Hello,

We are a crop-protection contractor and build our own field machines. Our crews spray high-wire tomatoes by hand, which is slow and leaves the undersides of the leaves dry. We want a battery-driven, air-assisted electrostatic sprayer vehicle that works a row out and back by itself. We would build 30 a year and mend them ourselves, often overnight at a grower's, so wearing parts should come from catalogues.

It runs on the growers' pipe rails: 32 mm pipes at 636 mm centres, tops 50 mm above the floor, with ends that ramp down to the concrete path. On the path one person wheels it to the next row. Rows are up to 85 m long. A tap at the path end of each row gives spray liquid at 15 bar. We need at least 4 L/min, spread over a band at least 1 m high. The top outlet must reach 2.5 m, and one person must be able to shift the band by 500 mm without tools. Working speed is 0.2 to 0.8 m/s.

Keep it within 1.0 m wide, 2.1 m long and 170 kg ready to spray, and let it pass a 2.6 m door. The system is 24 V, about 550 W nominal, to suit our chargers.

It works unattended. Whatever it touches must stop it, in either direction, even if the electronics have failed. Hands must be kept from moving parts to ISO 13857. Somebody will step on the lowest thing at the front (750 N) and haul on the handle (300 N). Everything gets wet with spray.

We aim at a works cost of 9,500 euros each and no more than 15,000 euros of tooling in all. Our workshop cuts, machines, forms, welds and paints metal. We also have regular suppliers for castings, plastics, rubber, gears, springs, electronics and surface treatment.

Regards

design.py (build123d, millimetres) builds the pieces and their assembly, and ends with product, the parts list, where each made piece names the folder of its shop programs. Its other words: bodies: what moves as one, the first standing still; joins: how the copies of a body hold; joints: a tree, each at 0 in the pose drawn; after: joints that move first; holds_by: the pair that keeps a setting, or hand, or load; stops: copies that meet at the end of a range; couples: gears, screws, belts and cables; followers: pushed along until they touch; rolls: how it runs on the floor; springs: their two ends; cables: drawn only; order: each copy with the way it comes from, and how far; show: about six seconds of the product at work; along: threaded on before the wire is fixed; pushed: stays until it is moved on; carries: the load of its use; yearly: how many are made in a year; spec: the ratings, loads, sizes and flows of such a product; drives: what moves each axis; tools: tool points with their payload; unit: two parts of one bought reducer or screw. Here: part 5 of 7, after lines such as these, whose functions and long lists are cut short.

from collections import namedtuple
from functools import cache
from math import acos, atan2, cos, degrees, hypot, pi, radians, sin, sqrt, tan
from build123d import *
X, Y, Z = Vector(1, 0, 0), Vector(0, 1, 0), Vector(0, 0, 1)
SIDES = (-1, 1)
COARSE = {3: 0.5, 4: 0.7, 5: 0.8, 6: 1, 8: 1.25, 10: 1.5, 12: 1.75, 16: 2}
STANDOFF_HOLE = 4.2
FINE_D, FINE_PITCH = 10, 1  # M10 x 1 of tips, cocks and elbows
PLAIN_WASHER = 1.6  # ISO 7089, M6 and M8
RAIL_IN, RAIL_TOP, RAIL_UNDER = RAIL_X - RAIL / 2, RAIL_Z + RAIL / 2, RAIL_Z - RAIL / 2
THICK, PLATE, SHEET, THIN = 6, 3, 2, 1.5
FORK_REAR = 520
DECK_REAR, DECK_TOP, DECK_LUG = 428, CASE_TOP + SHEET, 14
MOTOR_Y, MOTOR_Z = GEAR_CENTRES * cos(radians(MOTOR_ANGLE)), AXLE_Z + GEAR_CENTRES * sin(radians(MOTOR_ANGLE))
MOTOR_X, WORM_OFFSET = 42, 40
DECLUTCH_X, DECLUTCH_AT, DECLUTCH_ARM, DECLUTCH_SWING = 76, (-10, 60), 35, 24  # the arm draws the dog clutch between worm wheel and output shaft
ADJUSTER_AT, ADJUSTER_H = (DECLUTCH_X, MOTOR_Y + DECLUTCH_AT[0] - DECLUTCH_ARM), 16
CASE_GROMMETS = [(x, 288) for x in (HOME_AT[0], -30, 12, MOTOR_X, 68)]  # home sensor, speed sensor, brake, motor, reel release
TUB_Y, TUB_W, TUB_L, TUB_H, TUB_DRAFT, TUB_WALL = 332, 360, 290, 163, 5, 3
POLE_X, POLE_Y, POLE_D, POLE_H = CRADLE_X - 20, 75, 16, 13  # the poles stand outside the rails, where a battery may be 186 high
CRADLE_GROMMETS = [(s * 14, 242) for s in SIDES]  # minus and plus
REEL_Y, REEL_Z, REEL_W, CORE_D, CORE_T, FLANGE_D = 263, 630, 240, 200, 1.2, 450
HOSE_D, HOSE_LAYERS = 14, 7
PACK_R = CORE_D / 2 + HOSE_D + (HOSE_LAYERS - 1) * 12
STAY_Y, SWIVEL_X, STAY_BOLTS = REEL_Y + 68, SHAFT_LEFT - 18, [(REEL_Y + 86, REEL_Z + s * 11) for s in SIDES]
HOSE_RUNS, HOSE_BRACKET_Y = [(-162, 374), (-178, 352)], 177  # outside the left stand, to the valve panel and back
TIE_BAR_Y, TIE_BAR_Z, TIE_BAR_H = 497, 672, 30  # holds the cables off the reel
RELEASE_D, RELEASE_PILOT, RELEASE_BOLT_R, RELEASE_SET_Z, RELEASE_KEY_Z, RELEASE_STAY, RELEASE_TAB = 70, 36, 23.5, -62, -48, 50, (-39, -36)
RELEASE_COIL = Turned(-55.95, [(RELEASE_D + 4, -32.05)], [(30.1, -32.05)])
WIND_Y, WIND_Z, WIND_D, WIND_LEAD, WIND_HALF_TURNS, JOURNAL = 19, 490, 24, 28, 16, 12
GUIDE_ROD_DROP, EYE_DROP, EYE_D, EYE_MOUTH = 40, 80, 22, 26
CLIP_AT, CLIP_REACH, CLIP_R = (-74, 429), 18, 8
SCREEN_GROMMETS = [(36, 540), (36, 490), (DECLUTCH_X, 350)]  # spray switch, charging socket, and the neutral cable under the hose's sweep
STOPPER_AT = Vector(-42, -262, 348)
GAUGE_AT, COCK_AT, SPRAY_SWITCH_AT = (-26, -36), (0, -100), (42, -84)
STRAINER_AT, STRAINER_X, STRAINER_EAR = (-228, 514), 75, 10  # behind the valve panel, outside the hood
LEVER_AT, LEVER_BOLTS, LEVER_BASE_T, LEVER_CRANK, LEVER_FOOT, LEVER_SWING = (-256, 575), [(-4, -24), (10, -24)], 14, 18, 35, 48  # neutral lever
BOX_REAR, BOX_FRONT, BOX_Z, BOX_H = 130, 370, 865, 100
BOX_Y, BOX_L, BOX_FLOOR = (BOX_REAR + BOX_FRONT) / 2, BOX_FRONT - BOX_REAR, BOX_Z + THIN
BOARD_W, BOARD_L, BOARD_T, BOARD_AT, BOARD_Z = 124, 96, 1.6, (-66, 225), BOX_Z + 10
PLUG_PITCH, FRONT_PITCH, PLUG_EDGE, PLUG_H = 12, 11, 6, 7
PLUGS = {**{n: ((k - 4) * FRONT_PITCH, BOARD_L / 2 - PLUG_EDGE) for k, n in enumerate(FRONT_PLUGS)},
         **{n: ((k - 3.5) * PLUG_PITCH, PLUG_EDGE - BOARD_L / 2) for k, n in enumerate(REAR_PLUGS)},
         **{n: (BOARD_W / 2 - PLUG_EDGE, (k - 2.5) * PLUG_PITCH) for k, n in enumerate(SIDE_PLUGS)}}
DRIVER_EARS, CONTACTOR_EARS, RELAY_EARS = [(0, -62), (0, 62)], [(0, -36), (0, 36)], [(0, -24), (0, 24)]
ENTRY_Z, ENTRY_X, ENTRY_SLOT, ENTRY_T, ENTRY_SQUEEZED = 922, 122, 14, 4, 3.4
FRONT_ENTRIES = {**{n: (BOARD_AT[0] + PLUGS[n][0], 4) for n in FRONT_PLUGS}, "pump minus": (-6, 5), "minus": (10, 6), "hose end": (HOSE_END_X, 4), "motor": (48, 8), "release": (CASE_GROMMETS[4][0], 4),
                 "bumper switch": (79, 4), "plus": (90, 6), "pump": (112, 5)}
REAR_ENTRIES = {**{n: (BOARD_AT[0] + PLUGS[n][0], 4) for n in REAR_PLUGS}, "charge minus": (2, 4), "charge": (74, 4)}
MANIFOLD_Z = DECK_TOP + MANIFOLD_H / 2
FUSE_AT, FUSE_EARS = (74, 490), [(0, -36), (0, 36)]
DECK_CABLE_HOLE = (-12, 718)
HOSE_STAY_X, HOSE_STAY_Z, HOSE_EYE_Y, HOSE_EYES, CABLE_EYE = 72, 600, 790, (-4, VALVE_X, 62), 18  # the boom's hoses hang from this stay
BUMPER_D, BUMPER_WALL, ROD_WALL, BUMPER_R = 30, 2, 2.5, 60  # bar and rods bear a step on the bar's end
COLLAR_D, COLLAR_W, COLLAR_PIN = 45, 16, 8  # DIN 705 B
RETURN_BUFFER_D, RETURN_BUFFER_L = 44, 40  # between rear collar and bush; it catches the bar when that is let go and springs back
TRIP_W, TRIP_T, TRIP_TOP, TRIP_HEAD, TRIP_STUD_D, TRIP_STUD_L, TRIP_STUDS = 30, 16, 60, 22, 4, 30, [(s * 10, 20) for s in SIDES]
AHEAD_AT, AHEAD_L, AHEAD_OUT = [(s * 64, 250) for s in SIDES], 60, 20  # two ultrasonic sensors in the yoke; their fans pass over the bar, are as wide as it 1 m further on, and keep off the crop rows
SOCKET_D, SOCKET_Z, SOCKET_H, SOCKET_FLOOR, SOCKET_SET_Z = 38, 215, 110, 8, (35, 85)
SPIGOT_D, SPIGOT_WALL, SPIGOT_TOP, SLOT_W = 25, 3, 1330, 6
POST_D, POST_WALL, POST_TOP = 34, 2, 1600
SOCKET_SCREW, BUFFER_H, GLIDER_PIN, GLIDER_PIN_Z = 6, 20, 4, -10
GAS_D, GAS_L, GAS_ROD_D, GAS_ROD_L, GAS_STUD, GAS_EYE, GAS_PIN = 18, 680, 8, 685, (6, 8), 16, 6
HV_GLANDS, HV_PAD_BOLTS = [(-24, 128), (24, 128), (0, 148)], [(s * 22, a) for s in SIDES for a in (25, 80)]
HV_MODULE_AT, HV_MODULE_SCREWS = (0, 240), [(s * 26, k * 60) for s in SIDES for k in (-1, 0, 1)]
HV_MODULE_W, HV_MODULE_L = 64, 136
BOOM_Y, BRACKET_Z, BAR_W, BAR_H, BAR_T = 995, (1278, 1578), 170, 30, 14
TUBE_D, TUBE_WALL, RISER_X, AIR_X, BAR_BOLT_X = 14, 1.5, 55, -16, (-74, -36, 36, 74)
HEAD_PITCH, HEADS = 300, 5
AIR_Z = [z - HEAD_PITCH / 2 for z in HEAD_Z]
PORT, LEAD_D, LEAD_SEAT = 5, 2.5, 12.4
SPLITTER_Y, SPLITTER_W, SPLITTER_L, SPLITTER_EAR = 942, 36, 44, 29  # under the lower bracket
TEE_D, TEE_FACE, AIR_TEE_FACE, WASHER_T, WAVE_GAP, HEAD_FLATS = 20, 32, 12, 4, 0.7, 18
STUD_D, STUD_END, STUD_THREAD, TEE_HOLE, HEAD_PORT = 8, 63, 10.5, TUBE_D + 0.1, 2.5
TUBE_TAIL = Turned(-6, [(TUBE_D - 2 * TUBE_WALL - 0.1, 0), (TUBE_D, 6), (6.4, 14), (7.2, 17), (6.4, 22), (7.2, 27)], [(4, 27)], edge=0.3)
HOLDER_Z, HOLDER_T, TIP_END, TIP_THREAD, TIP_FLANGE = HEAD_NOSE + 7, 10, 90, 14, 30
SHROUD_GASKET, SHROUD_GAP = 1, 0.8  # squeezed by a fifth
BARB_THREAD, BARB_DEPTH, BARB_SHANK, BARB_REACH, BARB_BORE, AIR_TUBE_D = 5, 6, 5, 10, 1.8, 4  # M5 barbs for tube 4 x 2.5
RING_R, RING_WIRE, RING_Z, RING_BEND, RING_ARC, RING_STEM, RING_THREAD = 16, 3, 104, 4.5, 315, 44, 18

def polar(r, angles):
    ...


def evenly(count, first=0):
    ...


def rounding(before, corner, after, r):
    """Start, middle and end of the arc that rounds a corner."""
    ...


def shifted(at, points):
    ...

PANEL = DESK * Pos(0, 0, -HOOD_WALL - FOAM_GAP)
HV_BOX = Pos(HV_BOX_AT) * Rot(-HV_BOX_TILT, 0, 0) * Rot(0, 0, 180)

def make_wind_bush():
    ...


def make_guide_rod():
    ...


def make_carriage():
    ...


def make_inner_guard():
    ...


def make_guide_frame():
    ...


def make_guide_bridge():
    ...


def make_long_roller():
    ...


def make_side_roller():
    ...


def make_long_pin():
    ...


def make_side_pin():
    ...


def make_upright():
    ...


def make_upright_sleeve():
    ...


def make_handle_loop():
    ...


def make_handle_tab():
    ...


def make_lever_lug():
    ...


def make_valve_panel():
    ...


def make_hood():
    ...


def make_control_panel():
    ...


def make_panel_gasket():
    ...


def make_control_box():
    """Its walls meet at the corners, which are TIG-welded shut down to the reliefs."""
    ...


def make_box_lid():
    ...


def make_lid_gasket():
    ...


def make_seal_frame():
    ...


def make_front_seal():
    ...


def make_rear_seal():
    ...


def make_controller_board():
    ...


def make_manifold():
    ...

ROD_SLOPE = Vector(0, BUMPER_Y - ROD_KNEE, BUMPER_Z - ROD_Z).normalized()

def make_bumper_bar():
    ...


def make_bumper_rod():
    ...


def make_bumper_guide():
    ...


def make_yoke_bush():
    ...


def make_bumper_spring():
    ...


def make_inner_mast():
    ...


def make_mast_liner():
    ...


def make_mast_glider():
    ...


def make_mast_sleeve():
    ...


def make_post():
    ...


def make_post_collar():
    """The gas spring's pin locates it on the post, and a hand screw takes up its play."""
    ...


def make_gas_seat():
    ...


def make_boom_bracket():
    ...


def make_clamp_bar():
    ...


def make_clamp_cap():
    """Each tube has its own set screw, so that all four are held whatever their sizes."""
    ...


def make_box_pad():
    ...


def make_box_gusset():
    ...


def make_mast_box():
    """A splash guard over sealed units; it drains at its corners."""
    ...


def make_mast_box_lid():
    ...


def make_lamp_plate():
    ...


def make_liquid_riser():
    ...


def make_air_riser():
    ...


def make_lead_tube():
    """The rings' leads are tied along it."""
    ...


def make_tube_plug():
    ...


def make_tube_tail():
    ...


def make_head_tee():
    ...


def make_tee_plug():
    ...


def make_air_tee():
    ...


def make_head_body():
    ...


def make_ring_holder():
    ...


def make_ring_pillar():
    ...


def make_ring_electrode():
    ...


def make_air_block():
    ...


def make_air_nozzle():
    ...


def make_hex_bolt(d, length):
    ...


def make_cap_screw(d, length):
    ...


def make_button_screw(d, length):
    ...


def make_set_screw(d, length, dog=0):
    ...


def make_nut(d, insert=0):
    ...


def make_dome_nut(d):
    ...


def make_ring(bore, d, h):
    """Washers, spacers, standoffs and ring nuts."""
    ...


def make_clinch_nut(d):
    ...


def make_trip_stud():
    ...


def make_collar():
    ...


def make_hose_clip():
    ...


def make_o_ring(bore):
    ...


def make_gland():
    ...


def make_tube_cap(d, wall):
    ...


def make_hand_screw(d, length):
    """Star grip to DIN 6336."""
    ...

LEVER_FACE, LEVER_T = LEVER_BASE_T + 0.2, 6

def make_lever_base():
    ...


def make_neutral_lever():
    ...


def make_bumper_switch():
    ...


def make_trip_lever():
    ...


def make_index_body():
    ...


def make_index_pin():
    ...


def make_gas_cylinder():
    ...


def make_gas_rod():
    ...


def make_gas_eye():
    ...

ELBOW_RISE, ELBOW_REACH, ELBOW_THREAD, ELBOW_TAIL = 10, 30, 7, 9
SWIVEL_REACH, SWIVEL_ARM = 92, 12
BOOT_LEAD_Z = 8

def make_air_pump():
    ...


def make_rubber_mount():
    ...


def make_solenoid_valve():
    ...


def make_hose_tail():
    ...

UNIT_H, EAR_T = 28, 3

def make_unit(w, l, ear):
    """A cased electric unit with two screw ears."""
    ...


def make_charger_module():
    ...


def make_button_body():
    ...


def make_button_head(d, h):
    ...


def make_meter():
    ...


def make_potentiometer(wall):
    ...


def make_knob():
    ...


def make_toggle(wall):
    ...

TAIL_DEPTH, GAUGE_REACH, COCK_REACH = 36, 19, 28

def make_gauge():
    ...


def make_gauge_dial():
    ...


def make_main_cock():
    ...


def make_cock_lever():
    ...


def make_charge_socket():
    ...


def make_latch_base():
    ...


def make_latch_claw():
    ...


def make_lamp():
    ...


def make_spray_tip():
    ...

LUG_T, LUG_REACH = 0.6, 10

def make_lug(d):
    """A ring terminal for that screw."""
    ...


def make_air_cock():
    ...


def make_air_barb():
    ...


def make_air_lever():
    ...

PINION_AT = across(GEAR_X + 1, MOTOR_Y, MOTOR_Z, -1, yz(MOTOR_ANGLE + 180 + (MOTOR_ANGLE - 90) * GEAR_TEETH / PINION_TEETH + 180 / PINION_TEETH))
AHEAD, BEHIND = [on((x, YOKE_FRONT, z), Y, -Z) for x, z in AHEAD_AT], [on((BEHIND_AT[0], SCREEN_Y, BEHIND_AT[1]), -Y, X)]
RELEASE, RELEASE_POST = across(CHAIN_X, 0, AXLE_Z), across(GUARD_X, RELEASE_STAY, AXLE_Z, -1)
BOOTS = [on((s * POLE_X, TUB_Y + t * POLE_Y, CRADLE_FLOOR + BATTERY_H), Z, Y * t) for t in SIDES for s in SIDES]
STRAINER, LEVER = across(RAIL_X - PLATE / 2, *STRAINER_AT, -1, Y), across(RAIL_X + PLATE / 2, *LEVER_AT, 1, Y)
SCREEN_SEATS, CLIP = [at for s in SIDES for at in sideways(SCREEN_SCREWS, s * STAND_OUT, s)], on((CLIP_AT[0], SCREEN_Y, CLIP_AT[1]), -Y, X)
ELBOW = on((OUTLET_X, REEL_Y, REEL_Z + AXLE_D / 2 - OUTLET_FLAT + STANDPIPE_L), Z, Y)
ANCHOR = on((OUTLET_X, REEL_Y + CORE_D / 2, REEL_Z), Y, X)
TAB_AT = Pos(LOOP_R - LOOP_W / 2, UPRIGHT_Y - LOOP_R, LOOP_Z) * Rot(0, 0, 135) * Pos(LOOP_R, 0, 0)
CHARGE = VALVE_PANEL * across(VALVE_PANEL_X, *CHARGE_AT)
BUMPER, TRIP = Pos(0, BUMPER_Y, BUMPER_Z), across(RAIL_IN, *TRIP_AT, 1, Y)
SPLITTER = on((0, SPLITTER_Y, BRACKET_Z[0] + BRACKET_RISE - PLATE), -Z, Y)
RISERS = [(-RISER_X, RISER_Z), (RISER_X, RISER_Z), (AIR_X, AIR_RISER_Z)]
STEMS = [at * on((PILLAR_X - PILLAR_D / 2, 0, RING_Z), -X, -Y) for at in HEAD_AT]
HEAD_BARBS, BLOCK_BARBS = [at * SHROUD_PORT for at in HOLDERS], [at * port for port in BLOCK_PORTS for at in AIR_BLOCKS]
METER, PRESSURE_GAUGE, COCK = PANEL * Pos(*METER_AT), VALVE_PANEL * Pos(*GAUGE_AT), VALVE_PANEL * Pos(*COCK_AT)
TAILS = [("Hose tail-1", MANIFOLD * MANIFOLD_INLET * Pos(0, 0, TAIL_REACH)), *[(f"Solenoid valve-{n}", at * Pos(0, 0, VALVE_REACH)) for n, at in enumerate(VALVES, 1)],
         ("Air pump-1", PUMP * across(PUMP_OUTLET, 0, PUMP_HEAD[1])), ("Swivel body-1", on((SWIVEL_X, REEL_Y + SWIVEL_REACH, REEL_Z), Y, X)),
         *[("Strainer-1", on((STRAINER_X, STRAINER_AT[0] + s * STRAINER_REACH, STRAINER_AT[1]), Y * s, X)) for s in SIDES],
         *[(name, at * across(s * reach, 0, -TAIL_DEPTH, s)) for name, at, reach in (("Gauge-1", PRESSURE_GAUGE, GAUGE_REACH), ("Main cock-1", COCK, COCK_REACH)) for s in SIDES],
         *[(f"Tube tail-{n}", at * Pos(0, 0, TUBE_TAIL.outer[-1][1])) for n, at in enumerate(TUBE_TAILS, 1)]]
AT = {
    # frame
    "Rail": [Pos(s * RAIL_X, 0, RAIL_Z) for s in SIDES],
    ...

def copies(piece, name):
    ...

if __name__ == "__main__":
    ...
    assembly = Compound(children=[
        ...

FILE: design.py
        *copies(make_carriage(), "Carriage"),  # Carriage
        *copies(make_wind_bush(), "Wind bush"),  # Wind bush
        *copies(make_cap_screw(5, 14), "Bush screw"),  # Bush screw
        *copies(make_nut(5, 1.5), "Bush nut"),  # Bush nut
        *copies(make_guide_rod(), "Guide rod"),  # Guide rod
        *copies(make_cap_screw(6, 14), "Rod screw"),  # Rod screw
        *copies(make_inner_guard(), "Inner guard"),  # Inner guard
        *copies(make_button_screw(5, 8), "Inner guard screw"),  # Inner guard screw
        *copies(make_clinch_nut(5), "Inner guard nut"),  # Inner guard nut
        *copies(make_hose_clip(), "Hose clip"),  # Hose clip
        *copies(make_ring(6.4, 18, PLAIN_WASHER), "Clip washer"),  # Clip washer
        *copies(make_hex_bolt(6, 12), "Clip bolt"),  # Clip bolt
        *copies(make_clinch_nut(6), "Clip nut"),  # Clip nut
        *copies(make_air_pump(), "Air pump"),  # Air pump
        *copies(make_rubber_mount(), "Rubber mount"),  # Rubber mount
        *copies(make_nut(6, 1.8), "Mount nut"),  # Mount nut
        *copies(make_manifold(), "Manifold"),  # Manifold
        *copies(make_solenoid_valve(), "Solenoid valve"),  # Solenoid valve
        *copies(make_hose_tail(), "Hose tail"),  # Hose tail
        *copies(make_cap_screw(5, 30), "Manifold screw"),  # Manifold screw
        *copies(make_clinch_nut(5), "Manifold nut"),  # Manifold nut
        *copies(make_unit(20, 56, FUSE_EARS[1][1]), "Main fuse"),  # Main fuse
        *copies(make_cap_screw(4, 8), "Fuse screw"),  # Fuse screw
        *copies(make_clinch_nut(4), "Fuse nut"),  # Fuse nut
        *copies(make_control_box(), "Control box"),  # Control box
        *copies(make_box_lid(), "Box lid"),  # Box lid
        *copies(make_lid_gasket(), "Lid gasket"),  # Lid gasket
        *copies(make_cap_screw(6, 10), "Box bolt"),  # Box bolt
        *copies(make_clinch_nut(6), "Box nut"),  # Box nut
        *copies(make_button_screw(4, 8), "Box lid screw"),  # Box lid screw
        *copies(make_clinch_nut(4), "Box lid nut"),  # Box lid nut
        *copies(make_front_seal(), "Front seal"),  # Front seal
        *copies(make_rear_seal(), "Rear seal"),  # Rear seal
        *copies(make_seal_frame(), "Seal frame"),  # Seal frame
        *copies(make_button_screw(4, 12), "Seal screw"),  # Seal screw
        *copies(make_clinch_nut(4), "Seal nut"),  # Seal nut
        *copies(make_controller_board(), "Controller board"),  # Controller board
        *copies(make_ring(3, STANDOFF_HOLE, BOARD_Z - BOX_Z), "Standoff"),  # Standoff
        *copies(make_button_screw(3, 6), "Board screw"),  # Board screw
        *copies(make_unit(56, 108, DRIVER_EARS[1][1]), "Motor driver"),  # Motor driver
        *copies(make_unit(44, 56, CONTACTOR_EARS[1][1]), "Contactor"),  # Contactor
        *copies(make_unit(32, 32, RELAY_EARS[1][1]), "Pump relay"),  # Pump relay
        *copies(make_unit(60, 32, RELAY_EARS[1][1]), "Fuse block"),  # Fuse block
        *copies(make_unit(32, 32, RELAY_EARS[1][1]), "Minus bar"),  # Minus bar
        *copies(make_cap_screw(4, 8), "Unit screw"),  # Unit screw
        *copies(make_clinch_nut(4), "Unit nut"),  # Unit nut
        *copies(make_guide_frame(), "Guide frame"),  # Guide frame
        *copies(make_guide_bridge(), "Guide bridge"),  # Guide bridge
        *copies(make_long_roller(), "Long roller"),  # Long roller
        *copies(make_long_pin(), "Long pin"),  # Long pin
        *copies(make_side_roller(), "Side roller"),  # Side roller
        *copies(make_side_pin(), "Side pin"),  # Side pin
        *copies(make_button_screw(5, 10), "Pin screw"),  # Pin screw
        *copies(make_button_screw(5, 6), "Bridge screw"),  # Bridge screw
        *copies(make_clinch_nut(5), "Bridge nut"),  # Bridge nut
        *copies(make_hex_bolt(8, 45), "Guide bolt"),  # Guide bolt
        *copies(make_nut(8, 2.4), "Guide nut"),  # Guide nut
        *copies(make_upright(), "Upright"),  # Upright
        *copies(make_handle_loop(), "Handle loop"),  # Handle loop
        *copies(make_handle_tab(), "Handle tab"),  # Handle tab
        *copies(make_lever_lug(), "Lever lug"),  # Lever lug
        *copies(make_lever_base(), "Lever base"),  # Lever base
        *copies(make_neutral_lever(), "Neutral lever"),  # Neutral lever
        *copies(make_cap_screw(5, 20), "Base screw"),  # Base screw
        *copies(make_clinch_nut(5), "Base nut"),  # Base nut
        *copies(make_upright_sleeve(), "Upright sleeve"),  # Upright sleeve
        *copies(make_valve_panel(), "Valve panel"),  # Valve panel
        *copies(make_button_screw(5, 6), "Top screw"),  # Top screw
        *copies(make_clinch_nut(5), "Top nut"),  # Top nut
        *copies(make_hex_bolt(6, 35), "Panel bolt"),  # Panel bolt
        *copies(make_nut(6, 1.8), "Panel nut"),  # Panel nut
        *copies(make_gauge(), "Gauge"),  # Gauge
        *copies(make_gauge_dial(), "Gauge dial"),  # Gauge dial
        *copies(make_ring(42, 52, 6), "Gauge nut"),  # Gauge nut
        *copies(make_main_cock(), "Main cock"),  # Main cock
        *copies(make_cock_lever(), "Cock lever"),  # Cock lever
        *copies(make_button_screw(3, 6), "Lever screw"),  # Lever screw
        *copies(make_toggle(THIN), "Spray switch"),  # Spray switch
        *copies(make_nut(12), "Switch nut"),  # Switch nut
        *copies(make_charge_socket(), "Charge socket"),  # Charge socket
        *copies(make_nut(16), "Socket nut"),  # Socket nut
        *copies(make_hood(), "Hood"),  # Hood
        *copies(make_panel_gasket(), "Panel gasket"),  # Panel gasket
        *copies(make_control_panel(), "Control panel"),  # Control panel
        *copies(make_cap_screw(6, 10), "Console bolt"),  # Console bolt
        *copies(make_clinch_nut(6), "Console nut"),  # Console nut
        *copies(make_button_body(), "Stop switch"),  # Stop switch
        *copies(make_button_head(40, 24), "Stop mushroom"),  # Stop mushroom
        *copies(make_button_body(), "Start switch"),  # Start switch
        *copies(make_button_head(23, 12), "Start button"),  # Start button
        *copies(make_ring(22, 29, 6), "Button nut"),  # Button nut

        *copies(make_meter(), "Battery meter"),  # Battery meter
        *copies(make_ring(30, 38, 6), "Meter nut"),  # Meter nut
        *copies(make_potentiometer(PLATE), "Speed setter"),  # Speed setter
        *copies(make_potentiometer(THIN), "Voltage setter"),  # Voltage setter
        *copies(make_nut(10), "Setter nut"),  # Setter nut
        *copies(make_knob(), "Knob"),  # Knob
        *copies(make_toggle(PLATE), "Main switch"),  # Main switch
        *copies(make_latch_base(), "Latch base"),  # Latch base
        *copies(make_latch_claw(), "Latch claw"),  # Latch claw
        *copies(make_button_screw(4, 14), "Latch screw"),  # Latch screw
        *copies(make_ring(4.3, 12, 1), "Latch washer"),  # Latch washer
        *copies(make_nut(4, 1.8), "Latch nut"),  # Latch nut
        *copies(make_hand_screw(6, 12), "Hood screw"),  # Hood screw
        *copies(make_clinch_nut(6), "Hood nut"),  # Hood nut
        *copies(make_bumper_bar(), "Bumper bar"),  # Bumper bar
        *copies(make_bumper_rod(), "Bumper rod"),  # Bumper rod
        *copies(make_tube_cap(BUMPER_D, BUMPER_WALL), "Bumper cap"),  # Bumper cap
        *copies(make_collar(), "Bumper collar"),  # Bumper collar
        *copies(make_ring(5, COLLAR_PIN + 0.1, COLLAR_D), "Collar pin"),  # Collar pin
        *copies(make_ring(BUMPER_D - 1, RETURN_BUFFER_D, RETURN_BUFFER_L), "Bumper buffer"),  # Bumper buffer
        *copies(make_bumper_guide(), "Bumper guide"),  # Bumper guide
        *copies(make_ring(6.4, 12, PLAIN_WASHER), "Block washer"),  # Block washer
        *copies(make_cap_screw(6, 65), "Block screw"),  # Block screw
        *copies(make_clinch_nut(6), "Block nut"),  # Block nut
        *copies(make_yoke_bush(), "Yoke bush"),  # Yoke bush
        *copies(make_ring(6.4, 12, PLAIN_WASHER), "Yoke washer"),  # Yoke washer
        *copies(make_cap_screw(6, 20), "Yoke screw"),  # Yoke screw
        *copies(make_clinch_nut(6), "Yoke nut"),  # Yoke nut
        *copies(make_bumper_spring(), "Bumper spring"),  # Bumper spring
        *copies(make_tube_cap(BUMPER_D, ROD_WALL), "Rod cap"),  # Rod cap
        *copies(make_bumper_switch(), "Bumper switch"),  # Bumper switch
        *copies(make_trip_lever(), "Trip lever"),  # Trip lever
        *copies(make_trip_stud(), "Trip stud"),  # Trip stud
        *copies(make_nut(4, 1.8), "Trip nut"),  # Trip nut
        *copies(make_inner_mast(), "Inner mast"),  # Inner mast
        *copies(make_set_screw(6, 6), "Socket screw"),  # Socket screw
        *copies(make_ring(SPIGOT_D - 1, SOCKET_D, BUFFER_H), "Mast buffer"),  # Mast buffer
        *copies(make_gas_seat(), "Gas spring seat"),  # Gas spring seat
        *copies(make_gas_cylinder(), "Gas spring cylinder"),  # Gas spring cylinder
        *copies(make_gas_rod(), "Gas spring rod"),  # Gas spring rod
        *copies(make_gas_eye(), "Gas spring eye"),  # Gas spring eye
        *copies(make_ring(3.6, GAS_PIN + 0.1, 40), "Eye pin"),  # Eye pin
        *copies(make_ring(2.4, GLIDER_PIN + 0.1, 6), "Glider pin"),  # Glider pin
        *copies(make_mast_glider(), "Mast glider"),  # Mast glider
        *copies(make_mast_liner(), "Mast liner"),  # Mast liner
        *copies(make_mast_sleeve(), "Mast sleeve"),  # Mast sleeve
        *copies(make_set_screw(8, 25, 5.5), "Stop pin"),  # Stop pin
        *copies(make_nut(8), "Stop nut"),  # Stop nut
        *copies(make_index_body(), "Index body"),  # Index body
        *copies(make_index_pin(), "Index pin"),  # Index pin
        *copies(make_hand_screw(8, 16), "Clamp screw"),  # Clamp screw
        *copies(make_post(), "Post"),  # Post
        *copies(make_tube_cap(POST_D, POST_WALL), "Post cap"),  # Post cap
        *copies(make_post_collar(), "Post collar"),  # Post collar
        *copies(make_hand_screw(6, 10), "Collar screw"),  # Collar screw
        *copies(make_boom_bracket(), "Boom bracket"),  # Boom bracket
        *copies(make_clamp_bar(), "Clamp bar"),  # Clamp bar
        *copies(make_clamp_cap(), "Clamp cap"),  # Clamp cap
        *copies(make_lug(6), "Earth lug"),  # Earth lug
        *copies(make_cap_screw(6, 30), "Bar screw"),  # Bar screw
        *copies(make_set_screw(5, 8), "Tube screw"),  # Tube screw
        *copies(make_box_gusset(), "Box gusset"),  # Box gusset
        *copies(make_box_pad(), "Box pad"),  # Box pad
        *copies(make_mast_box(), "Mast box"),  # Mast box
        *copies(make_mast_box_lid(), "Mast box lid"),  # Mast box lid
        *copies(make_button_screw(5, 8), "Pad screw"),  # Pad screw
        *copies(make_clinch_nut(5), "Pad nut"),  # Pad nut
        *copies(make_button_screw(4, 6), "Mast box screw"),  # Mast box screw
        *copies(make_clinch_nut(4), "Mast box nut"),  # Mast box nut
        *copies(make_charger_module(), "Charger module"),  # Charger module
        *copies(make_button_screw(4, 8), "Module screw"),  # Module screw
        *copies(make_gland(), "Gland"),  # Gland
        *copies(make_nut(12), "Gland nut"),  # Gland nut
        *copies(make_lamp_plate(), "Lamp plate"),  # Lamp plate
        *copies(make_lamp(), "Warning lamp"),  # Warning lamp
        *copies(make_liquid_riser(), "Liquid riser"),  # Liquid riser
        *copies(make_air_riser(), "Air riser"),  # Air riser
        *copies(make_lead_tube(), "Lead tube"),  # Lead tube
        *copies(make_unit(SPLITTER_W, SPLITTER_L, SPLITTER_EAR), "Splitter"),  # Splitter
        *copies(make_cap_screw(4, 10), "Splitter screw"),  # Splitter screw
        *copies(make_clinch_nut(4), "Splitter nut"),  # Splitter nut
        *copies(make_tube_plug(), "Tube plug"),  # Tube plug
        *copies(make_tube_tail(), "Tube tail"),  # Tube tail
        *copies(make_head_tee(), "Head tee"),  # Head tee
        *copies(make_tee_plug(), "Tee plug"),  # Tee plug
        *copies(make_o_ring(11), "Barrel seal"),  # Barrel seal
        *copies(make_o_ring(9), "Nose seal"),  # Nose seal
        *copies(make_ring(12.3, 20, WAVE_GAP), "Head spring"),  # Head spring
        *copies(make_ring(8.4, 21, WASHER_T), "Head washer"),  # Head washer
        *copies(make_dome_nut(STUD_D), "Head nut"),  # Head nut
        *copies(make_head_body(), "Head body"),  # Head body
        *copies(make_o_ring(FINE_D), "Tip seal"),  # Tip seal
        *copies(make_spray_tip(), "Spray tip"),  # Spray tip
        *copies(make_ring(TIP_THREAD, TIP_FLANGE, SHROUD_GASKET), "Shroud gasket"),  # Shroud gasket
        *copies(make_ring_holder(), "Ring holder"),  # Ring holder
        *copies(make_nut(TIP_THREAD), "Holder nut"),  # Holder nut
        *copies(make_ring_pillar(), "Ring pillar"),  # Ring pillar
        *copies(make_ring_electrode(), "Ring electrode"),  # Ring electrode
        *copies(make_lug(RING_WIRE), "Lead lug"),  # Lead lug
        *copies(make_nut(3), "Ring nut"),  # Ring nut
        *copies(make_air_tee(), "Air tee"),  # Air tee
        *copies(make_air_cock(), "Air cock"),  # Air cock
        *copies(make_air_lever(), "Air lever"),  # Air lever
        *copies(make_air_block(), "Air block"),  # Air block
        *copies(make_air_nozzle(), "Air nozzle"),  # Air nozzle
        *copies(make_air_barb(), "Air barb"),  # Air barb
    ])


# Words for the product's description

STEEL, STAINLESS, SHEET_ALU, TURNING_STEEL, ACETAL = "mild steel S235", "stainless steel 304", "aluminium 5052-H32", "free-cutting steel 11SMnPb30", "acetal (POM)"
STRONG_STEEL, ALLOY_STEEL, BAR_ALU, BLACK_ZINC = "structural steel S355", "alloy steel 42CrMo4", "aluminium 6061-T6", "#2b2b2b zinc steel"
FRAME_GREY, POST_GREY, BOX_GREY, BLACK = "#b9bdc2 paint", "#8b9b9f paint", "#77837c paint", "black paint"
AXLE_ZINC, HOSE_GREY, CREAM, RED = "#8a7d52 zinc steel", "#aebfc0 plastic", "#e4e0d2 plastic", "#e03a3a plastic"
MOTOR = "wheelchair worm gear motor 24 V 250 W, gearbox 30:1, 110 rpm, with spring-applied brake and sprung freewheel dog clutch"
CONTROL_LEVER = "Bowden control lever with a detent at each end, 15 mm pull"
FLANGE_UNIT = "self-aligning pressed flange ball bearing unit SBPF204, sealed"
INDEX_PLUNGER = "spring-loaded index plunger M12 x 1.5, pin 6"
GAS_SPRING = "damped gas spring 8/18, stroke 620, 105 N, M6 studs"
WHEEL = "pneumatic wheel 4.10/3.50-4, keyed hub 20"
FRONT_WHEEL = "pneumatic wheel 4.10/3.50-4, hub with sealed ball bearings, bore 20"
REVERSER = "self-reversing lead screw 24 x 28 with follower pawl"
TOOTH_CLUTCH = "electromagnetic tooth clutch 24 V 10 W, 20 N m, coil and flange on sealed ball bearings, bore 20 keyed"
SWIVEL_JOINT = "conductive ball-bearing swivel elbow G1/4, 4 MPa, FKM seals"
DIAL_GAUGE = "pressure gauge 50, 0 to 4 MPa, with hose tee"
BALL_COCK = "panel ball cock for 6 mm hose, 4 MPa"
AIR_COCK = "mini ball cock M10 x 1"
STOP_BUTTON = "latching emergency stop, 22 mm, 24 V 6 A"
START_BUTTON = "push button, 22 mm, 24 V 6 A"
LIMIT_SWITCH = "safety limit switch IEC 60947-5-1 with sprung roller lever, positive-break contact that opens at 25 degrees, 24 V 3 A DC-13, IP67"
LATCH = "adjustable toggle latch with claw, 100 long"


def made(folder, material, finish, **more):
    return {"folder": folder, "material": material, "finish": finish, **more}


def fastener(size, finish="stainless steel"):
    return {"bought": size, "finish": finish}


def unit(name, material, finish, grams, *threads, **more):
    return {"bought": name, "material": material, "finish": finish, "grams": grams, **({"threads": list(threads)} if threads else {}), **more}


def thread(male, d, pitch, start, end):
    start, end = (list(p) if isinstance(p, tuple) else [0, 0, p] for p in (start, end))
    return {"male": male, "d": d, "pitch": pitch, "from": start, "to": end}


def hub_thread(bore, hub):
    return thread(False, 6, COARSE[6], (0, -bore / 2, hub[1] - 6), (0, -hub[0] / 2, hub[1] - 6))


def each(name, *numbers):
    """The copies of a piece, or those with these numbers."""
    return [f"{name}-{n}" for n in numbers or range(1, len(AT[name]) + 1)]


def every(*names):
    return [copy for name in names for copy in each(name)]


def share(name, k, parts):
    """The numbers of the k-th of equal shares of a piece's copies."""
    count = len(AT[name]) // parts
    return range(k * count + 1, (k + 1) * count + 1)


def joined(kind, these, those):
    """Each of these to its share of those."""
    return [[a, those[k * len(those) // len(these)], kind] for k, a in enumerate(these)]


def numbers(v):
    return [round(c, 4) for c in Vector(v)]


def put(names, way=None, travel=0, **more):
    return {"put": [names] if isinstance(names, str) else names, **({"from": numbers(way), "travel": travel} if way is not None else {}), **more}


def by_path(name, *moves):
    return {"put": [name], "path": [numbers(m) for m in moves]}


def axis_of(name, n):
    return Plane(AT[name][n - 1]).z_dir


def fit(name, travel, *which):
    """Steps that put these copies on along their own axes; a negative travel comes from behind."""
    ways = {}
    for n in which or range(1, len(AT[name]) + 1):
        ways.setdefault(tuple(numbers(axis_of(name, n) * (1 if travel > 0 else -1))), []).append(f"{name}-{n}")
    return [put(names, way, abs(travel)) for way, names in ways.items()]


def tuck(name, travel, moves, *which):
    """Steps that bring these copies in by those moves, and then along their own axes."""
    return [by_path(f"{name}-{n}", axis_of(name, n) * travel, *moves) for n in which or range(1, len(AT[name]) + 1)]


def group(name, *steps):
    return {"group": name, "steps": list(steps)}


# Order of assembly

FRAME_STEPS = [
    put("Rail-1"), put(every("Rear member", "Cross member"), X, 30), put("Case side-1", X, 30), group("left fork", put("Fork side-1"), *fit("Block nut", 8, 1, 2)), put("@left fork", -Z, 240),
    group("case wrap", put("Case wrap-1"), *fit("Lid nut", 8)), put("@case wrap", X, 30), group("nose", put("Nose-1"), *fit("Earth nut", 8)), put("@nose", X, 30),
    put("Sensor lug-1", Z, 240), put("Motor side-1", X, 30), group("right fork", put("Fork side-2"), *fit("Block nut", 8, 3, 4), *fit("Trip stud", -34)), put("@right fork", X, 30), put("Rail-2", X, 40), *fit("Rail sleeve", 40),
    *[step for n in (1, 2, 3, 4) for step in (group(f"deck lug {n}", put(f"Deck lug-{n}"), *fit("Deck nut", 8, n)), put(f"@deck lug {n}", Z, 30))], put("Hose stay-1", Z, 20), put("Hose eye-1", Z, 20),
    group("cradle", put("Cradle-1"), put(each("Battery spacer"), Z, 170)), put("@cradle", -Z, 170),
    put(each("Gusset"), Y, 40), put("Mast socket-1", Y, 60), group("yoke", put("Bumper yoke-1"), *fit("Yoke nut", 8)), put("@yoke", Y, 30),
    put("Hood seat-1", -X, 30), put("Hood seat-2", X, 30), put(each("Hood lug"), Z, 30),
    group("handle", put("Handle loop-1"), put(each("Upright"), -Z, 30), put("Handle tab-1", Plane(TAB_AT).x_dir, 20), *fit("Upright sleeve", 30), put("Lever lug-1", Y, 20), *fit("Base nut", 8)), put("@handle", -Y, 80),
    *fit("Hood nut", 8), *fit("Rail cap", 20), *fit("Grommet", 10, *range(1, 9)), *fit("Plate grommet", 10), *fit("Hose grommet", 10, 3, 4, 5),
]


def bearing_steps(k, travel, *moves):
    """A flange unit with its bolts; washers and nuts come by those moves."""
    three = share("Housing nut", k, 6)
    bolts = [*fit("Fit bolt", 24, *three), *tuck("Fit washer", 25, moves, *three)] if k < 2 else fit("Housing bolt", 24, *share("Housing bolt", k - 2, 4))
    return [put([f"Bearing housing-{k + 1}", f"Inner ring-{k + 1}"], axis_of("Bearing housing", k + 1), travel), *bolts, *tuck("Housing nut", 25, moves, *three)]


def wheel_steps(k):
    n, way = k + 1, axis_of("Roller hub", k + 1)
    wheel = [f"{name}-{k % 2 + 1}" for name in (("Tyre", "Rim") if k < 2 else ("Front tyre", "Front rim", "Wheel sleeve"))]
    return [group(f"roller {n}", put(f"Roller hub-{n}"), put(f"Roller disc-{2 * n - 1}", way, 60), put(f"Roller tread-{n}", way, 60), *fit("Roller spacer", 55, *share("Roller spacer", k, 4)),
                  put(f"Roller disc-{2 * n}", way, 10), *fit("Roller bolt", 75, *share("Roller bolt", k, 4)), *fit("Roller nut", 12, *share("Roller nut", k, 4))),
            put(f"@roller {n}", way, 140), *fit("Roller screw", 12, n), put(wheel, way, 70), *fit("Wheel washer", 35, n), *fit("Wheel bolt", 45, n)]


DRIVE_STEPS = [
    put("Gear-1", Z, 240), group("rear axle", put("Rear axle-1"), put("Key-1", Z, 10)), put("@rear axle", X, 820), *fit("Gear screw", 12, 1), put("Front axle-1", X, 820),
    *[step for k in range(4) for step in bearing_steps(k, 320, Z * 220)], *fit("Bearing screw", 10, *range(1, 9)),
    {"put": every("Gear motor", "Motor shaft", "Declutch arm"), "path": [[-3, 0, 0], [0, 0, 240]]}, *fit("Motor bolt", 16), put("Key-3", Plane(PINION_AT).x_dir, 6), by_path("Pinion-1", X * -35.5, Z * 200), *fit("Gear screw", 12, 2),
    by_path("Sensor nut-1", Y * -4, X * -25, Z * 200), put("Speed sensor-1", Y, 50), *tuck("Sensor nut", 32, [Z * 200], 5), put("Home sensor-1", -Z, 50), *fit("Sensor nut", 14, 2), *fit("Sensor nut", 42, 6),
    group("case lid", put("Case lid-1"), *fit("Adjuster nut", 8), *fit("Cable adjuster", 24)), put("@case lid", Z, 40), *fit("Lid screw", 12),
]
BATTERY_STEPS = [
    put(each("Battery pad", 5, 6), -X, 140), put(each("Battery pad", 7, 8), X, 140),
    put("Battery-1", -X, 170), put("Battery-2", X, 170), *[by_path(f"Pole boot-{n}", Z * (POLE_H + 1), X * 60 * SIDES[(n - 1) % 2]) for n in (1, 2, 3, 4)],
    *[step for k, s in enumerate(SIDES) for step in (group(f"stop {k + 1}", put(f"Battery stop-{k + 1}"), *fit("Tub nut", 8, *share("Tub nut", k, 2)), *fit("Battery pad", -10, *share("Battery pad", k, 4))),
                                                         by_path(f"@stop {k + 1}", (3 * s, 0, 3), X * s * 40))],
    *[step for n, s in enumerate(SIDES, 1) for step in (group(f"tub {n}", put(f"Tub half-{n}"), *fit("Tub plug", 10, n)), put(f"@tub {n}", X * s, 200))],
    *fit("Tub spacer", 10), *fit("Tub washer", 10), *fit("Tub screw", 20),
]
DECK_STEPS = [
    group("deck", put("Deck-1"), *fit("Manifold nut", 8), *fit("Fuse nut", 8), *fit("Grommet", 10, 9), *fit("Rubber mount", 15), *fit("Mount nut", 12, 1, 2, 3, 4), put("Air pump-1", Z, 20), *fit("Mount nut", 12, 5, 6, 7, 8),
          group("valves", put("Manifold-1"), *fit("Solenoid valve", 15), *fit("Hose tail", 15), *fit("Hose clamp", 14, 1, 2, 3)), put("@valves", Z, 80), *fit("Manifold screw", 35),
          *fit("Hose clamp", 14, 4), put("Main fuse-1", Z, 40), *fit("Fuse screw", 12)),
    put("@deck", Z, 320), *fit("Earth lug", 10, 5), *fit("Deck screw", 15),
]


def flange_steps(k):
    return [group(f"flange {k + 1}", put(f"Reel hub-{k + 1}"), *fit("Reel flange", 20, k + 1), *fit("Flange bolt", 14, *share("Flange bolt", k, 2))), put(f"@flange {k + 1}", X * SIDES[k], 110), *fit("Reel screw", 12, k + 1)]


def stand_steps(k, name, *more):
    n, way = k + 1, X * SIDES[k]
    return [group(name, put(f"{name}-1"), *fit("Tie bar nut", 8, *share("Tie bar nut", k, 2)), *more, *bearing_steps(4 + k, 30),
                  *fit("Wind bush", 15, n), *fit("Bush screw", 17, *share("Bush screw", k, 2)), *fit("Bush nut", 10, *share("Bush nut", k, 2))), put(f"@{name}", way, 90)]


def idler_steps(n, name):
    return [*fit(f"{name} sleeve", 10), *fit(name, 40), *fit("Idler washer", 10, n), *fit(f"{name} bolt", 55), *fit("Idler washer", 12, n + 2), *fit("Idler nut", 12, n)]


REEL_STEPS = [
    group("reel", put("Reel shaft-1"), *fit("Standpipe", 10), put(each("Key", 4, 5), Z, 10), *flange_steps(0), group("drum", put("Reel core-1"), *fit("Anchor nut", 8)), by_path("@drum", Z * 12, X * 340), *flange_steps(1),
          *fit("Tie rod", 270), *fit("Tie nut", 10), *fit("Hose elbow", 12), *fit("Elbow earth clamp", 25), *fit("Drum clamp", 14), *fit("Hose anchor", 20), *fit("Anchor screw", 12), put("Hose coil-1", in_place="wound"),
          *stand_steps(0, "Left stand", *fit("Stay nut", 8), *idler_steps(2, "Wind idler"), *fit("Wind guard post", 10), *fit("Post screw", 12, 3, 4)),
          group("traverse", put("Carriage-1"), put("Wind screw-1", X, 200), *fit("Pawl", 30), *fit("Pawl cover", 10), *fit("Pawl screw", 12), put("Guide rod-1", X, 160)), put("@traverse", X, 340),
          *stand_steps(1, "Right stand", *fit("Drag plunger", 30), *fit("Plunger nut", 16), *fit("Guard post", 10, 1, 2), *fit("Post screw", 12, 1, 2)), *fit("Rod screw", 18), *fit("Bearing screw", 10, 9, 10, 11, 12),
          put("Tie bar-1", Y, 170), *fit("Tie bar screw", 10),
          *fit("Shaft sprocket", 25), *fit("Screw sprocket", 25), *fit("Sprocket screw", 14, 2, 3), put("Wind chain-1", in_place="wound"), put("Wind guard-1", -X, 50), *fit("Post screw", 12, 5, 6),
          put("Swivel stay-1", -X, 20), group("hose bracket", put("Hose bracket-1"), *fit("Hose grommet", 10, 1, 2)), put("@hose bracket", -X, 20), *fit("Stay screw", 12),
          group("swivel", put(every("Swivel spindle", "Swivel body")), *fit("Swivel earth clamp", 60)), put("@swivel", -X, 30), *fit("Hose clamp", 14, 5),
          *fit("Hose end sensor", -40), *fit("Sensor nut", 14, 4), *fit("Sensor nut", 42, 8)),
    put("Key-2", Z, 10), put(every("Release rotor", "Release coil", "Release flange"), X, 300), *fit("Sprocket screw", 16, 1),
    group("guard back", put("Guard back-1"), *fit("Guard nut", 8), *fit("Guard post", 10, 3), *fit("Post screw", 12, 7)),
    put("@reel", Z, 250), put("@guard back", X, 330), *fit("Stand bolt", 700), *tuck("Stand nut", 20, [X * -150], 1, 2, 3), *tuck("Stand nut", 20, [X * 30, Y * -250], 4, 5), *tuck("Stand nut", 20, [X * 150], 6),
    group("idler plate", put("Idler plate-1"), *idler_steps(1, "Reel idler")), put("@idler plate", X, 50), put("Clutch key-1", Z, 10),
    group("clutch", put("Clutch hub-1"), put("Freewheel-1", -X, 20), *fit("Ring screw", 14), *fit("Clutch bush", 30), *fit("Clutch lining", 30, 1), *fit("Clutch sprocket", 30), *fit("Clutch lining", 25, 2),
          *fit("Pressure plate", 20), *fit("Disc spring", 20), *fit("Clutch nut", 15)), put("@clutch", X, 50), *fit("Clutch washer", 10), *fit("Clutch bolt", 25),
    put("Axle sprocket-1", X, 250), *fit("Release screw", 16), put("Reel chain-1", in_place="wound"), *fit("Guard spacer", 20), put("Guard cover-1", X, 240), *fit("Guard screw", 40),
    put(each("Wheel key"), Z, 10), *[step for k in range(4) for step in wheel_steps(k)],
]
BOX_STEPS = [
    group("control box", put("Control box-1"), *fit("Box nut", 8), *fit("Box lid nut", 8), *fit("Unit nut", 8), *fit("Standoff", -14), *fit("Seal nut", 8),
          put("Controller board-1", Z, 90), *fit("Board screw", 10), put(every("Motor driver", "Contactor", "Pump relay", "Fuse block", "Minus bar"), Z, 90), *fit("Unit screw", 12)),
    put("@control box", Z, 90), *fit("Box bolt", 14), *[put(f"{name}-{n}", way, 10) for name, way in (("Front seal", Y), ("Rear seal", -Y)) for n in (1, 2)], *fit("Seal frame", 10), *fit("Seal screw", 15),
    group("box lid", put("Box lid-1"), *fit("Lid gasket", 25)), put("@box lid", Z, 30), *fit("Box lid screw", 12),
]
HANDLE_STEPS = [
    group("inner guard", put("Inner guard-1"), *fit("Inner guard nut", 8), *fit("Clip nut", 8), *fit("Grommet", 10, 10, 11, 12), *fit("Behind sensor", 45), *fit("Ahead nut", 24, 3), *fit("Ahead nut", 42, 6)), by_path("@inner guard", Y * -30, Z * 400), *fit("Inner guard screw", 12),
    *fit("Hose clip", 10), *fit("Clip washer", 10), *fit("Clip bolt", 15),
    group("hose guide", put("Guide frame-1"), *fit("Bridge nut", 8),
          *[step for kind in ("Long", "Side") for n in (1, 2) for step in (group(f"{kind} roller {n}", put(f"{kind} pin-{n}"), *fit(f"{kind} roller", 170, n)), put(f"@{kind} roller {n}", Z, 90))],
          put("Guide bridge-1", Z, 70), *fit("Bridge screw", 10), *fit("Pin screw", 14)),
    put("@hose guide", Z, 20), *fit("Guide bolt", 50), *fit("Guide nut", 16),
    group("valve panel", put("Valve panel-1"), *fit("Top nut", 8), *fit("Top screw", 10), put(["Gauge-1", "Gauge dial-1"], axis_of("Gauge", 1), 50), *fit("Gauge nut", 50), *fit("Main cock", -25), *fit("Spray switch", -35), *fit("Switch nut", 30, 1, 2),
          *fit("Cock lever", 12), *fit("Lever screw", 10), *fit("Charge socket", 20), *fit("Socket nut", 18), *fit("Hose clamp", 12, 8, 9, 10, 11)),
    put("@valve panel", -Y, 90), *fit("Panel bolt", 40), *fit("Panel nut", 12), put("Hose stopper-1", -Y, 40),
    *fit("Strainer", 20), *fit("Strainer screw", 14), *fit("Hose clamp", 14, 6, 7), put(every("Lever base", "Neutral lever"), X, 20), *fit("Base screw", 24),
]
HOOD_STEPS = [
    group("panel", put("Control panel-1"), *fit("Console nut", 8), *fit("Panel gasket", 10), put(["Stop switch-1", "Stop mushroom-1"], axis_of("Stop switch", 1), 35), put(["Start switch-1", "Start button-1"], axis_of("Start switch", 1), 35), *fit("Button nut", 32, 1, 2),
          *fit("Battery meter", 35), *fit("Meter nut", 32), *fit("Speed setter", -25), *fit("Setter nut", 22, 1, 2), *fit("Knob", 16, 1, 2), *fit("Main switch", -35), *fit("Switch nut", 30, 3)),
    put("@panel", axis_of("Control panel", 1), 220), *fit("Console bolt", 14),
    group("hood", put("Hood-1"), *fit("Latch base", 10), *fit("Latch screw", 16), *fit("Latch washer", 10), *fit("Latch nut", 10)),
    by_path("@hood", Z * 320, Y * -25, Z * 380), *fit("Hood screw", 18), *fit("Latch claw", 20),
]
BUMPER_STEPS = [
    *fit("Earth lug", 10, 3), *fit("Earth lug", 10, 4), *fit("Earth screw", 15), *fit("Bumper sensor", 55), *fit("Sensor nut", 14, 3), *tuck("Sensor nut", 42, [Z * -90], 7),
    *fit("Ahead sensor", 45), *fit("Ahead nut", 24, 1, 2), *tuck("Ahead nut", 42, [Z * 90], 4, 5),
    *[put(f"Bumper guide-{n}", X * s, 30) for n, s in enumerate(SIDES, 1)], *fit("Block washer", 10), *fit("Block screw", 70), put(every("Bumper switch", "Trip lever"), X, 35), *fit("Trip nut", 15),
    group("bumper", put("Bumper bar-1"), put(each("Bumper rod"), -ROD_SLOPE, 20), *fit("Bumper cap", 16), *fit("Bumper collar", 760, 3, 4), *fit("Collar pin", 50, 3, 4), *fit("Yoke bush", -480), *fit("Bumper buffer", -450),
          *fit("Bumper collar", 410, 1, 2), *fit("Collar pin", 50, 1, 2), put(each("Bumper spring"), -Y, 400), *fit("Rod cap", 16)),
    put("@bumper", Y, 480), *fit("Yoke washer", 40), *fit("Yoke screw", 24),
]


def riser_steps(k, tube, tee, tees, *more):
    return group(f"riser {k + 1}", put(tube), *[put(f"{tee}-{n}", Z, 1400) for n in tees], *fit("Tube plug", 10, k + 1), *fit("Tube tail", 10, k + 1), *fit("Hose clamp", 14, k + 12), *more)


def head_steps(n):
    way, stem = axis_of("Head body", n), axis_of("Ring nut", n)
    return [group(f"ring {n}", put(f"Ring holder-{n}"), put(f"Ring pillar-{n}", way, 14), *fit("Air barb", 8, n), put(f"Ring electrode-{n}", -stem, 20),
                  *[put(copy, stem, 10) for copy in (f"Ring nut-{n}", f"Lead lug-{n}", f"Ring nut-{n + len(STEMS)}")]),
            group(f"head {n}", put(f"Head body-{n}"), put(f"Tip seal-{n}", way, 6), put(f"Spray tip-{n}", way, 24), put(f"Shroud gasket-{n}", way, 28), put(f"@ring {n}", way, 28), put(f"Holder nut-{n}", way, 40)),
            *fit("Barrel seal", 35, n), *fit("Nose seal", 25, n), put(f"@head {n}", axis_of("Head tee", n), 45), *fit("Head spring", 20, n), *fit("Head washer", 20, n), *fit("Head nut", 14, n)]


BOX_NORMAL = Plane(HV_BOX).z_dir
MAST_STEPS = [
    put("Inner mast-1", Z, 110), *fit("Socket screw", 12), put("Mast buffer-1", Z, 1060), put("Mast liner-1", Z, 860),
    put("Gas spring seat-1", Z, 1120), put(every("Gas spring cylinder", "Gas spring rod"), Z, 720), *fit("Mast glider", 270), *fit("Glider pin", 10), *fit("Gas spring eye", 12),
    group("post", put("Post-1"), put("Mast sleeve-1", -Z, 20), put("Boom bracket-1", Z, 330), put("Box gusset-1", -Y, 20), put("Box pad-1", BOX_NORMAL, 8), *fit("Splitter nut", 8)),
    group("upper bracket", put("Boom bracket-2"), put("Post collar-1", -Z, 20)), put("@post", Z, 1050), put("@upper bracket", Z, 50), *fit("Eye pin", 45), *fit("Collar screw", 14), *fit("Post cap", 16),
    *fit("Stop pin", 20), *fit("Stop nut", 14), *fit("Clamp screw", 20), put(every("Index body", "Index pin"), -X, 20), put(each("Clamp bar"), Y, 20),
    *[riser_steps(k, f"Liquid riser-{k + 1}", "Head tee", share("Head tee", k, 2), *fit("Tee plug", 8, *share("Tee plug", k, 2)), *[step for n in share("Head tee", k, 2) for step in head_steps(n)]) for k in (0, 1)],
    riser_steps(2, "Air riser-1", "Air tee", share("Air tee", 0, 1)),
    group("lead tube", put("Lead tube-1"), *fit("Tube plug", 10, 4, 5)),
    by_path("@riser 2", Z * -25, Y * 120), *[put(name, Y, 120) for name in ("@riser 3", "@lead tube", "@riser 1")], put(each("Clamp cap"), Y, 20), *fit("Earth lug", 10, 1, 2), *fit("Bar screw", 35), *fit("Tube screw", 12), *fit("Splitter", 20), *fit("Splitter screw", 14),
    put(every("Air cock", "Air lever"), -Y, 14), *fit("Air block", 14), *fit("Air nozzle", 14), *fit("Air barb", 8, *share("Air barb", 1, 2)),
    group("mast box", put("Mast box-1"), *fit("Pad nut", 8), *fit("Mast box nut", 8), *fit("Gland", 12), *fit("Gland nut", 12),
          put("Lamp plate-1", axis_of("Warning lamp", 1), 10), *fit("Warning lamp", 30), *fit("Button nut", 24, 3), by_path("Charger module-1", axis_of("Warning lamp", 1) * -12, BOX_NORMAL * 90), *fit("Module screw", 12)),
    put("@mast box", axis_of("Warning lamp", 1), 110), *fit("Pad screw", 12),
    group("mast box lid", put("Mast box lid-1"), *fit("Voltage setter", -25), *fit("Setter nut", 22, 3), *fit("Knob", 16, 3)), by_path("@mast box lid", BOX_NORMAL * 3, axis_of("Warning lamp", 1) * 100, BOX_NORMAL * 70), *fit("Mast box screw", 10),
]

# Cables and hoses


def cable(d, finish, *way):
    """A run through corner points, rounded to a little over three diameters; a body's name says what the points after it lie on."""
    body, points = "frame", []
    for item in way:
        if isinstance(item, str):
            body = item
        else:
            points.append((body, Vector(item)))
    through = [[points[0][0], numbers(points[0][1]), numbers((points[1][1] - points[0][1]).normalized())]]
    for (_, a), (body, b), (_, c) in zip(points, points[1:], points[2:]):
        start, _, end = rounding(a, b, c, 3.3 * d)
        through += [[body, numbers(start), numbers((b - a).normalized())], [body, numbers(end), numbers((c - b).normalized())]]
    through.append([points[-1][0], numbers(points[-1][1]), numbers((points[-1][1] - points[-2][1]).normalized())])
    return {"d": d, "finish": finish, "through": through}


def spot(place, x=0, y=0, z=0):
    return (place * Pos(x, y, z)).position


def plug(name):
    return (*shifted(BOARD_AT, [PLUGS[name]])[0], BOARD_Z + BOARD_T + PLUG_H)


def into_box(name, end=None):
    """Up over the tie bar in front of the reel, through the box's front seal and down to a terminal."""
    (x, d), end = FRONT_ENTRIES[name], end or plug(name)
    y = TIE_BAR_Y + SHEET + d / 2
    return [(x, y, 600), (x, y, 740), (x, 425, ENTRY_Z), (x, end[1], ENTRY_Z), end]


def from_case(k):
    """Through a grommet of the gear case and forward over the batteries."""
    x, z = CASE_GROMMETS[k]
    return [(x, 212, z), (x, 250, z + 34), (x, 375, z + 34)]


def through_deck(k, x):
    """From a grommet of the nose, up through the deck's as the k-th of three, and back under the pump."""
    (aside, ahead), z = polar(2.3, evenly(3, 30))[k], AHEAD_AT[0][1]
    (u, v), = shifted(DECK_CABLE_HOLE, [(aside, ahead)])
    return [(x, v, z), (u, v, z + 2 * ahead), (u, v, 324 + ahead), (u, 535 - 4 * ahead, 324 + ahead), (u, 535 - 4 * ahead, 420)]


def to_side_plug(name):
    """Through the box's front seal, over the motor driver and down to the board's side."""
    x, (u, y, z) = FRONT_ENTRIES[name][0], plug(name)
    return [(x, 425, ENTRY_Z), (x, y, ENTRY_Z), (u, y, ENTRY_Z), (u, y, z)]


def out_of_box(name):
    x, y, _ = end = plug(name)
    return [end, (x, y, ENTRY_Z), (x, 85, ENTRY_Z)]


def to_panel(name, at, reach):
    return cable(4, WIRE, *out_of_box(name), spot(PANEL, at[0], 130, -20), spot(PANEL, at[0], at[1] + reach, -20))


def link(d, finish, a, b, z):
    """An arch between two terminals."""
    return cable(d, finish, a, (a[0], a[1], z), (b[0], b[1], z), b)

def ring_lead(side, k):
    """From the splitter to the k-th ring of a riser: under the lower clamp to the middle of the boom, and up beside the lead tube."""
    lug, x, y = AT["Lead lug"][k + HEADS * (side > 0)], (k - 2.5) * (LEAD_D + 0.2), BOOM_Y - side * (LEAD_D + 0.2) / 2
    start, bend = spot(SPLITTER, SPLITTER_W / 2, 8 * (k - 2), 17 - 4 * side), spot(lug, RING_WIRE + LUG_REACH + 14, 0, 2)
    low, drop = BRACKET_Z[0] - 25 + 3 * side, start + Y * (11 + 2 * side)
    way = [start, drop, (drop.X, drop.Y, low)]
    if k:
        way += [(x, y, low), (x, y, bend.Z - 35), (x, y - side * 22, bend.Z - 15)]
    elif side < 0:
        way += [(x, BOOM_Y - 12, low - 8), (x, BOOM_Y + 24, bend.Z)]
    return cable(LEAD_D, "#a8402a plastic", "mast", *way, bend, spot(lug, RING_WIRE + LUG_REACH, 0, 2))


def air_tube(n):
    """From an air block to the n-th head, in a bow that lets the head swivel; to a front head it passes between lead tube and right riser."""
    start, end, z, gap = BLOCK_BARBS[n], HEAD_BARBS[n], AIR_Z[n % HEADS], (RISER_X - AIR_X) / 2
    out = spot(start, z=BARB_REACH + (40 if n < HEADS else 16))
    bow = [(gap, BOOM_Y - 25, z + 60), (gap, BOOM_Y + 40, z + 70)] if n < HEADS else [(gap, out.Y, z + 60)]
    return cable(AIR_TUBE_D, "black plastic", "mast", spot(start, z=BARB_REACH), out, *bow, *[spot(end, z=BARB_REACH + reach) for reach in (18, 0)])


def earth_end(n, reach=14):
    """The last two points of a lead that ends in an earth lug."""
    return [spot(AT["Earth lug"][n - 1], 6 + LUG_REACH + out, 0, 2) for out in (reach, 0)]


def from_pole(n, *way):
    """Out of a pole's boot, and down under the rail."""
    start, bend = (spot(BOOTS[n - 1], reach, 0, BOOT_LEAD_Z) for reach in (POLE_D / 2, 50))
    return [start, bend, *[(x, bend.Y, CRADLE_GROMMETS[0][1]) for x in (bend.X, *way)]]


def from_pack(k):
    """From a front pole through the cradle's wall, and up between the batteries."""
    (x, z), y = CRADLE_GROMMETS[k], TUB_Y + POLE_Y
    return [*from_pole(k + 3, x), (x, y, z), (x, y, FUSE_TOP + 24)]


def charge_lead(name, finish, y, side):
    x, (gx, gz) = REAR_ENTRIES[name][0], SCREEN_GROMMETS[1]
    return cable(4, finish, (x, y, UNIT_TOP), (x, y, ENTRY_Z), (x, 85, ENTRY_Z), (gx + 34 + 2 * side, 20, 760), (gx + 16 + 2 * side, -40, gz), *[(gx + 2 * side, v, gz) for v in (-90, -200)],
                 spot(CHARGE, 0, 36, 2 * side - 38), spot(CHARGE, 0, 2 * side, 2 * side - 38), spot(CHARGE, 0, 2 * side, -16))


def trip_lead():
    """From the bumper's limit switch over the tub's rim, up behind the deck, and across the control box to the stop's plug."""
    (x, d), end, low, high = FRONT_ENTRIES["bumper switch"], plug("stop"), RAIL_UNDER + 7, ENTRY_Z + 30
    return cable(d, WIRE, *[spot(TRIP, 0, TRIP_TOP + out, TRIP_T / 2) for out in (0, 15)], *[(x, FORK_REAR - 5, z) for z in (245, low)], *[(x, DECK_REAR - 28, z) for z in (low, 390)],
                 *into_box("bumper switch", end)[:3], (x, BOX_FRONT - 20, ENTRY_Z), (60, 320, high), (*end[:2], high), end)


def over_stay(x, down, up):
    """Up through the hose stay's eye, and through a slack loop that stays above the bumper at every height of the mast."""
    top, low = HOSE_STAY_Z + 45, 410
    return [(x, HOSE_EYE_Y, top), (down, 850, top), (down, 850, low), (up, 945, low)]


def boom_hose(k, *start):
    """Forward under the hood's edge, over the stay and up to a riser."""
    (x, span), eye = RISERS[k], HOSE_EYES[k]
    tail, up = span[0] - TUBE_TAIL.outer[-1][1], 36 + eye
    return cable(10, HOSE_GREY, *start, (eye, HOSE_EYE_Y, MANIFOLD_Z), *over_stay(eye, 84 + eye, up), "mast", (up, 945, tail - 170), (x, BOOM_Y, tail - 60), (x, BOOM_Y, tail))


WIRE, RED_WIRE, EARTH_WIRE = "black rubber", "red plastic", "#9db32e plastic"
UNIT_TOP, FUSE_TOP = BOX_FLOOR + UNIT_H, DECK_TOP + UNIT_H
FEED_IN, FEED_OUT, DRIVER_MINUS = (FRONT_ENTRIES["plus"][0], 288, UNIT_TOP), (92, 252, UNIT_TOP), (14, 270, UNIT_TOP)
EYE = Vector(0, WIND_Y, WIND_Z - EYE_DROP)
MODULE_END = HV_MODULE_AT[1] - HV_MODULE_L / 2
MODULE_FEED = spot(HV_BOX, HV_GLANDS[0][0], MODULE_END, 20)
MOTOR_TOP = MOTOR_Z + WORM_OFFSET
BOWDEN_START, BOWDEN_Z = spot(LEVER, -LEVER_CRANK, -LEVER_FOOT, LEVER_FACE + LEVER_T / 2), SCREEN_GROMMETS[2][1]
BOWDEN = [*[(BOWDEN_START.X, y, BOWDEN_Z) for y in (BOWDEN_START.Y, -185)], (DECLUTCH_X, -135, BOWDEN_Z), (*ADJUSTER_AT, BOWDEN_Z)]
CLIPPED = spot(CLIP, -CLIP_REACH, 0, CLIP_R)
AHEAD_TAILS = [spot(at, z=AHEAD_OUT - AHEAD_L) + X * 2 for at in AHEAD]
RELEASE_LEAD = spot(RELEASE, RELEASE_COIL.outer[0][0] / 2, 0, RELEASE_KEY_Z)

# Supply rails and what hangs on them:
#   24 V battery, 2 x 12 V 35 Ah in series, 40 A fuse, 6 mm2 -> contactor, and fuse block: 10 A to the charging socket (7 A, 1.5 mm2), 5 A to the board's plug "supply" (3.5 A fuse on the board).
#   Minus: battery -> minus bar, 6 mm2 -> motor driver, air pump (cable "pump minus"), charging socket ("charge minus") and the board.
#   24 V power, behind the contactor, 40 A -> motor driver (motor 13 A, 29 A peak, cable "motor", 2 x 4 mm2) and pump relay with its 20 A fuse (pump 12 A, cable "pump", 2 x 2.5 mm2).
#   24 V control, behind the main switch -> meter, the speed, home, bumper, hose end, behind and two ahead sensors (10 to 30 mA each, each on the plug of its name), and the 5 V regulator for the microcontroller and the two speed setters.
#   24 V safe, behind the stop button and the bumper's limit switch in series (cables "stop" and "bumper switch", one loop on the plug "stop"), 2.3 A, switched low by the board -> contactor coil 0.2 A, brake 0.5 A, reel release 0.42 A, left and right valve 0.35 A each, pump relay 0.08 A, charger module and lamp 0.4 A.
#     Either opens this rail, whatever the microcontroller does: the contactor drops motor and pump, the brake and the valves close, the reel release opens, and the module's bleed resistor empties the rings.
#   +5 kV, 0.5 mA, from the charger module -> splitter -> ten rings, each behind its own 100 megohm: a wet or touched ring draws 50 uA, and the others keep their voltage.
#     Its return is the green lead to a clamp cap, whose set screws bite the risers. A second green lead bonds the boom to the frame's earth screw.
#   Earth: a stainless rope trails from that screw; and the supply hose's earth wire joins the pump house's earth to a clamp on the elbow's bare brass,
#     and so through standpipe, shaft and swivel to a clamp on the swivel's arm, whose green lead ends under a deck screw.
#   Each pin-out on the board has its own JST plug: supply VH 2, main switch VH 3, stop XA 2, meter EH 2, loads XH 2, sensors XH 3, spray and start PH 2, speed setters PH 3, motor driver PH 4.
CABLES = [
    # supply hose: from the drum through the eye and the rollers to the floor
    cable(HOSE_D, HOSE_GREY, (0, REEL_Y - 32, REEL_Z - PACK_R - 3), EYE + Y * 45, EYE - Y * 55, (STOPPER_AT.X, -190, STOPPER_AT.Z), STOPPER_AT - Y * 40, (0, -450, 240), (0, -600, 140), (-40, -760, HOSE_D / 2), (-170, -1000, HOSE_D / 2)),
    # its inner end runs from the elbow round the drum and under the anchor; the hose end sensor turns the carriage back, so that the last turns stay on and take the pull
    cable(HOSE_D, HOSE_GREY, "reel", spot(ELBOW, ELBOW_REACH, 0, ELBOW_RISE), spot(ELBOW, 54, 0, ELBOW_RISE), *[spot(ANCHOR, 0, along, HOSE_D / 2) for along in (-50, 20)], spot(ANCHOR, 0, 42, -1.5)),
    # liquid: swivel, cock, strainer, gauge, manifold, valves, risers; air: pump, riser
    cable(10, WIRE, (SWIVEL_X, REEL_Y + SWIVEL_REACH, REEL_Z), (SWIVEL_X, 400, REEL_Z), *[(HOSE_RUNS[0][0], y, HOSE_RUNS[0][1]) for y in (400, -104)],
          *[(CLIPPED.X, CLIPPED.Y, z) for z in (HOSE_RUNS[0][1], 500)], spot(COCK, -72, 0, -TAIL_DEPTH), spot(COCK, -COCK_REACH, 0, -TAIL_DEPTH)),
    cable(10, WIRE, spot(COCK, COCK_REACH, 0, -TAIL_DEPTH), spot(COCK, STRAINER_X, 0, -TAIL_DEPTH), TAILS[5][1].position),
    cable(10, WIRE, TAILS[6][1].position, spot(TAILS[6][1], z=34), (STRAINER_X - 9, -150, 583), spot(PRESSURE_GAUGE, 66 - GAUGE_AT[0], 0, -TAIL_DEPTH), spot(PRESSURE_GAUGE, GAUGE_REACH, 0, -TAIL_DEPTH)),
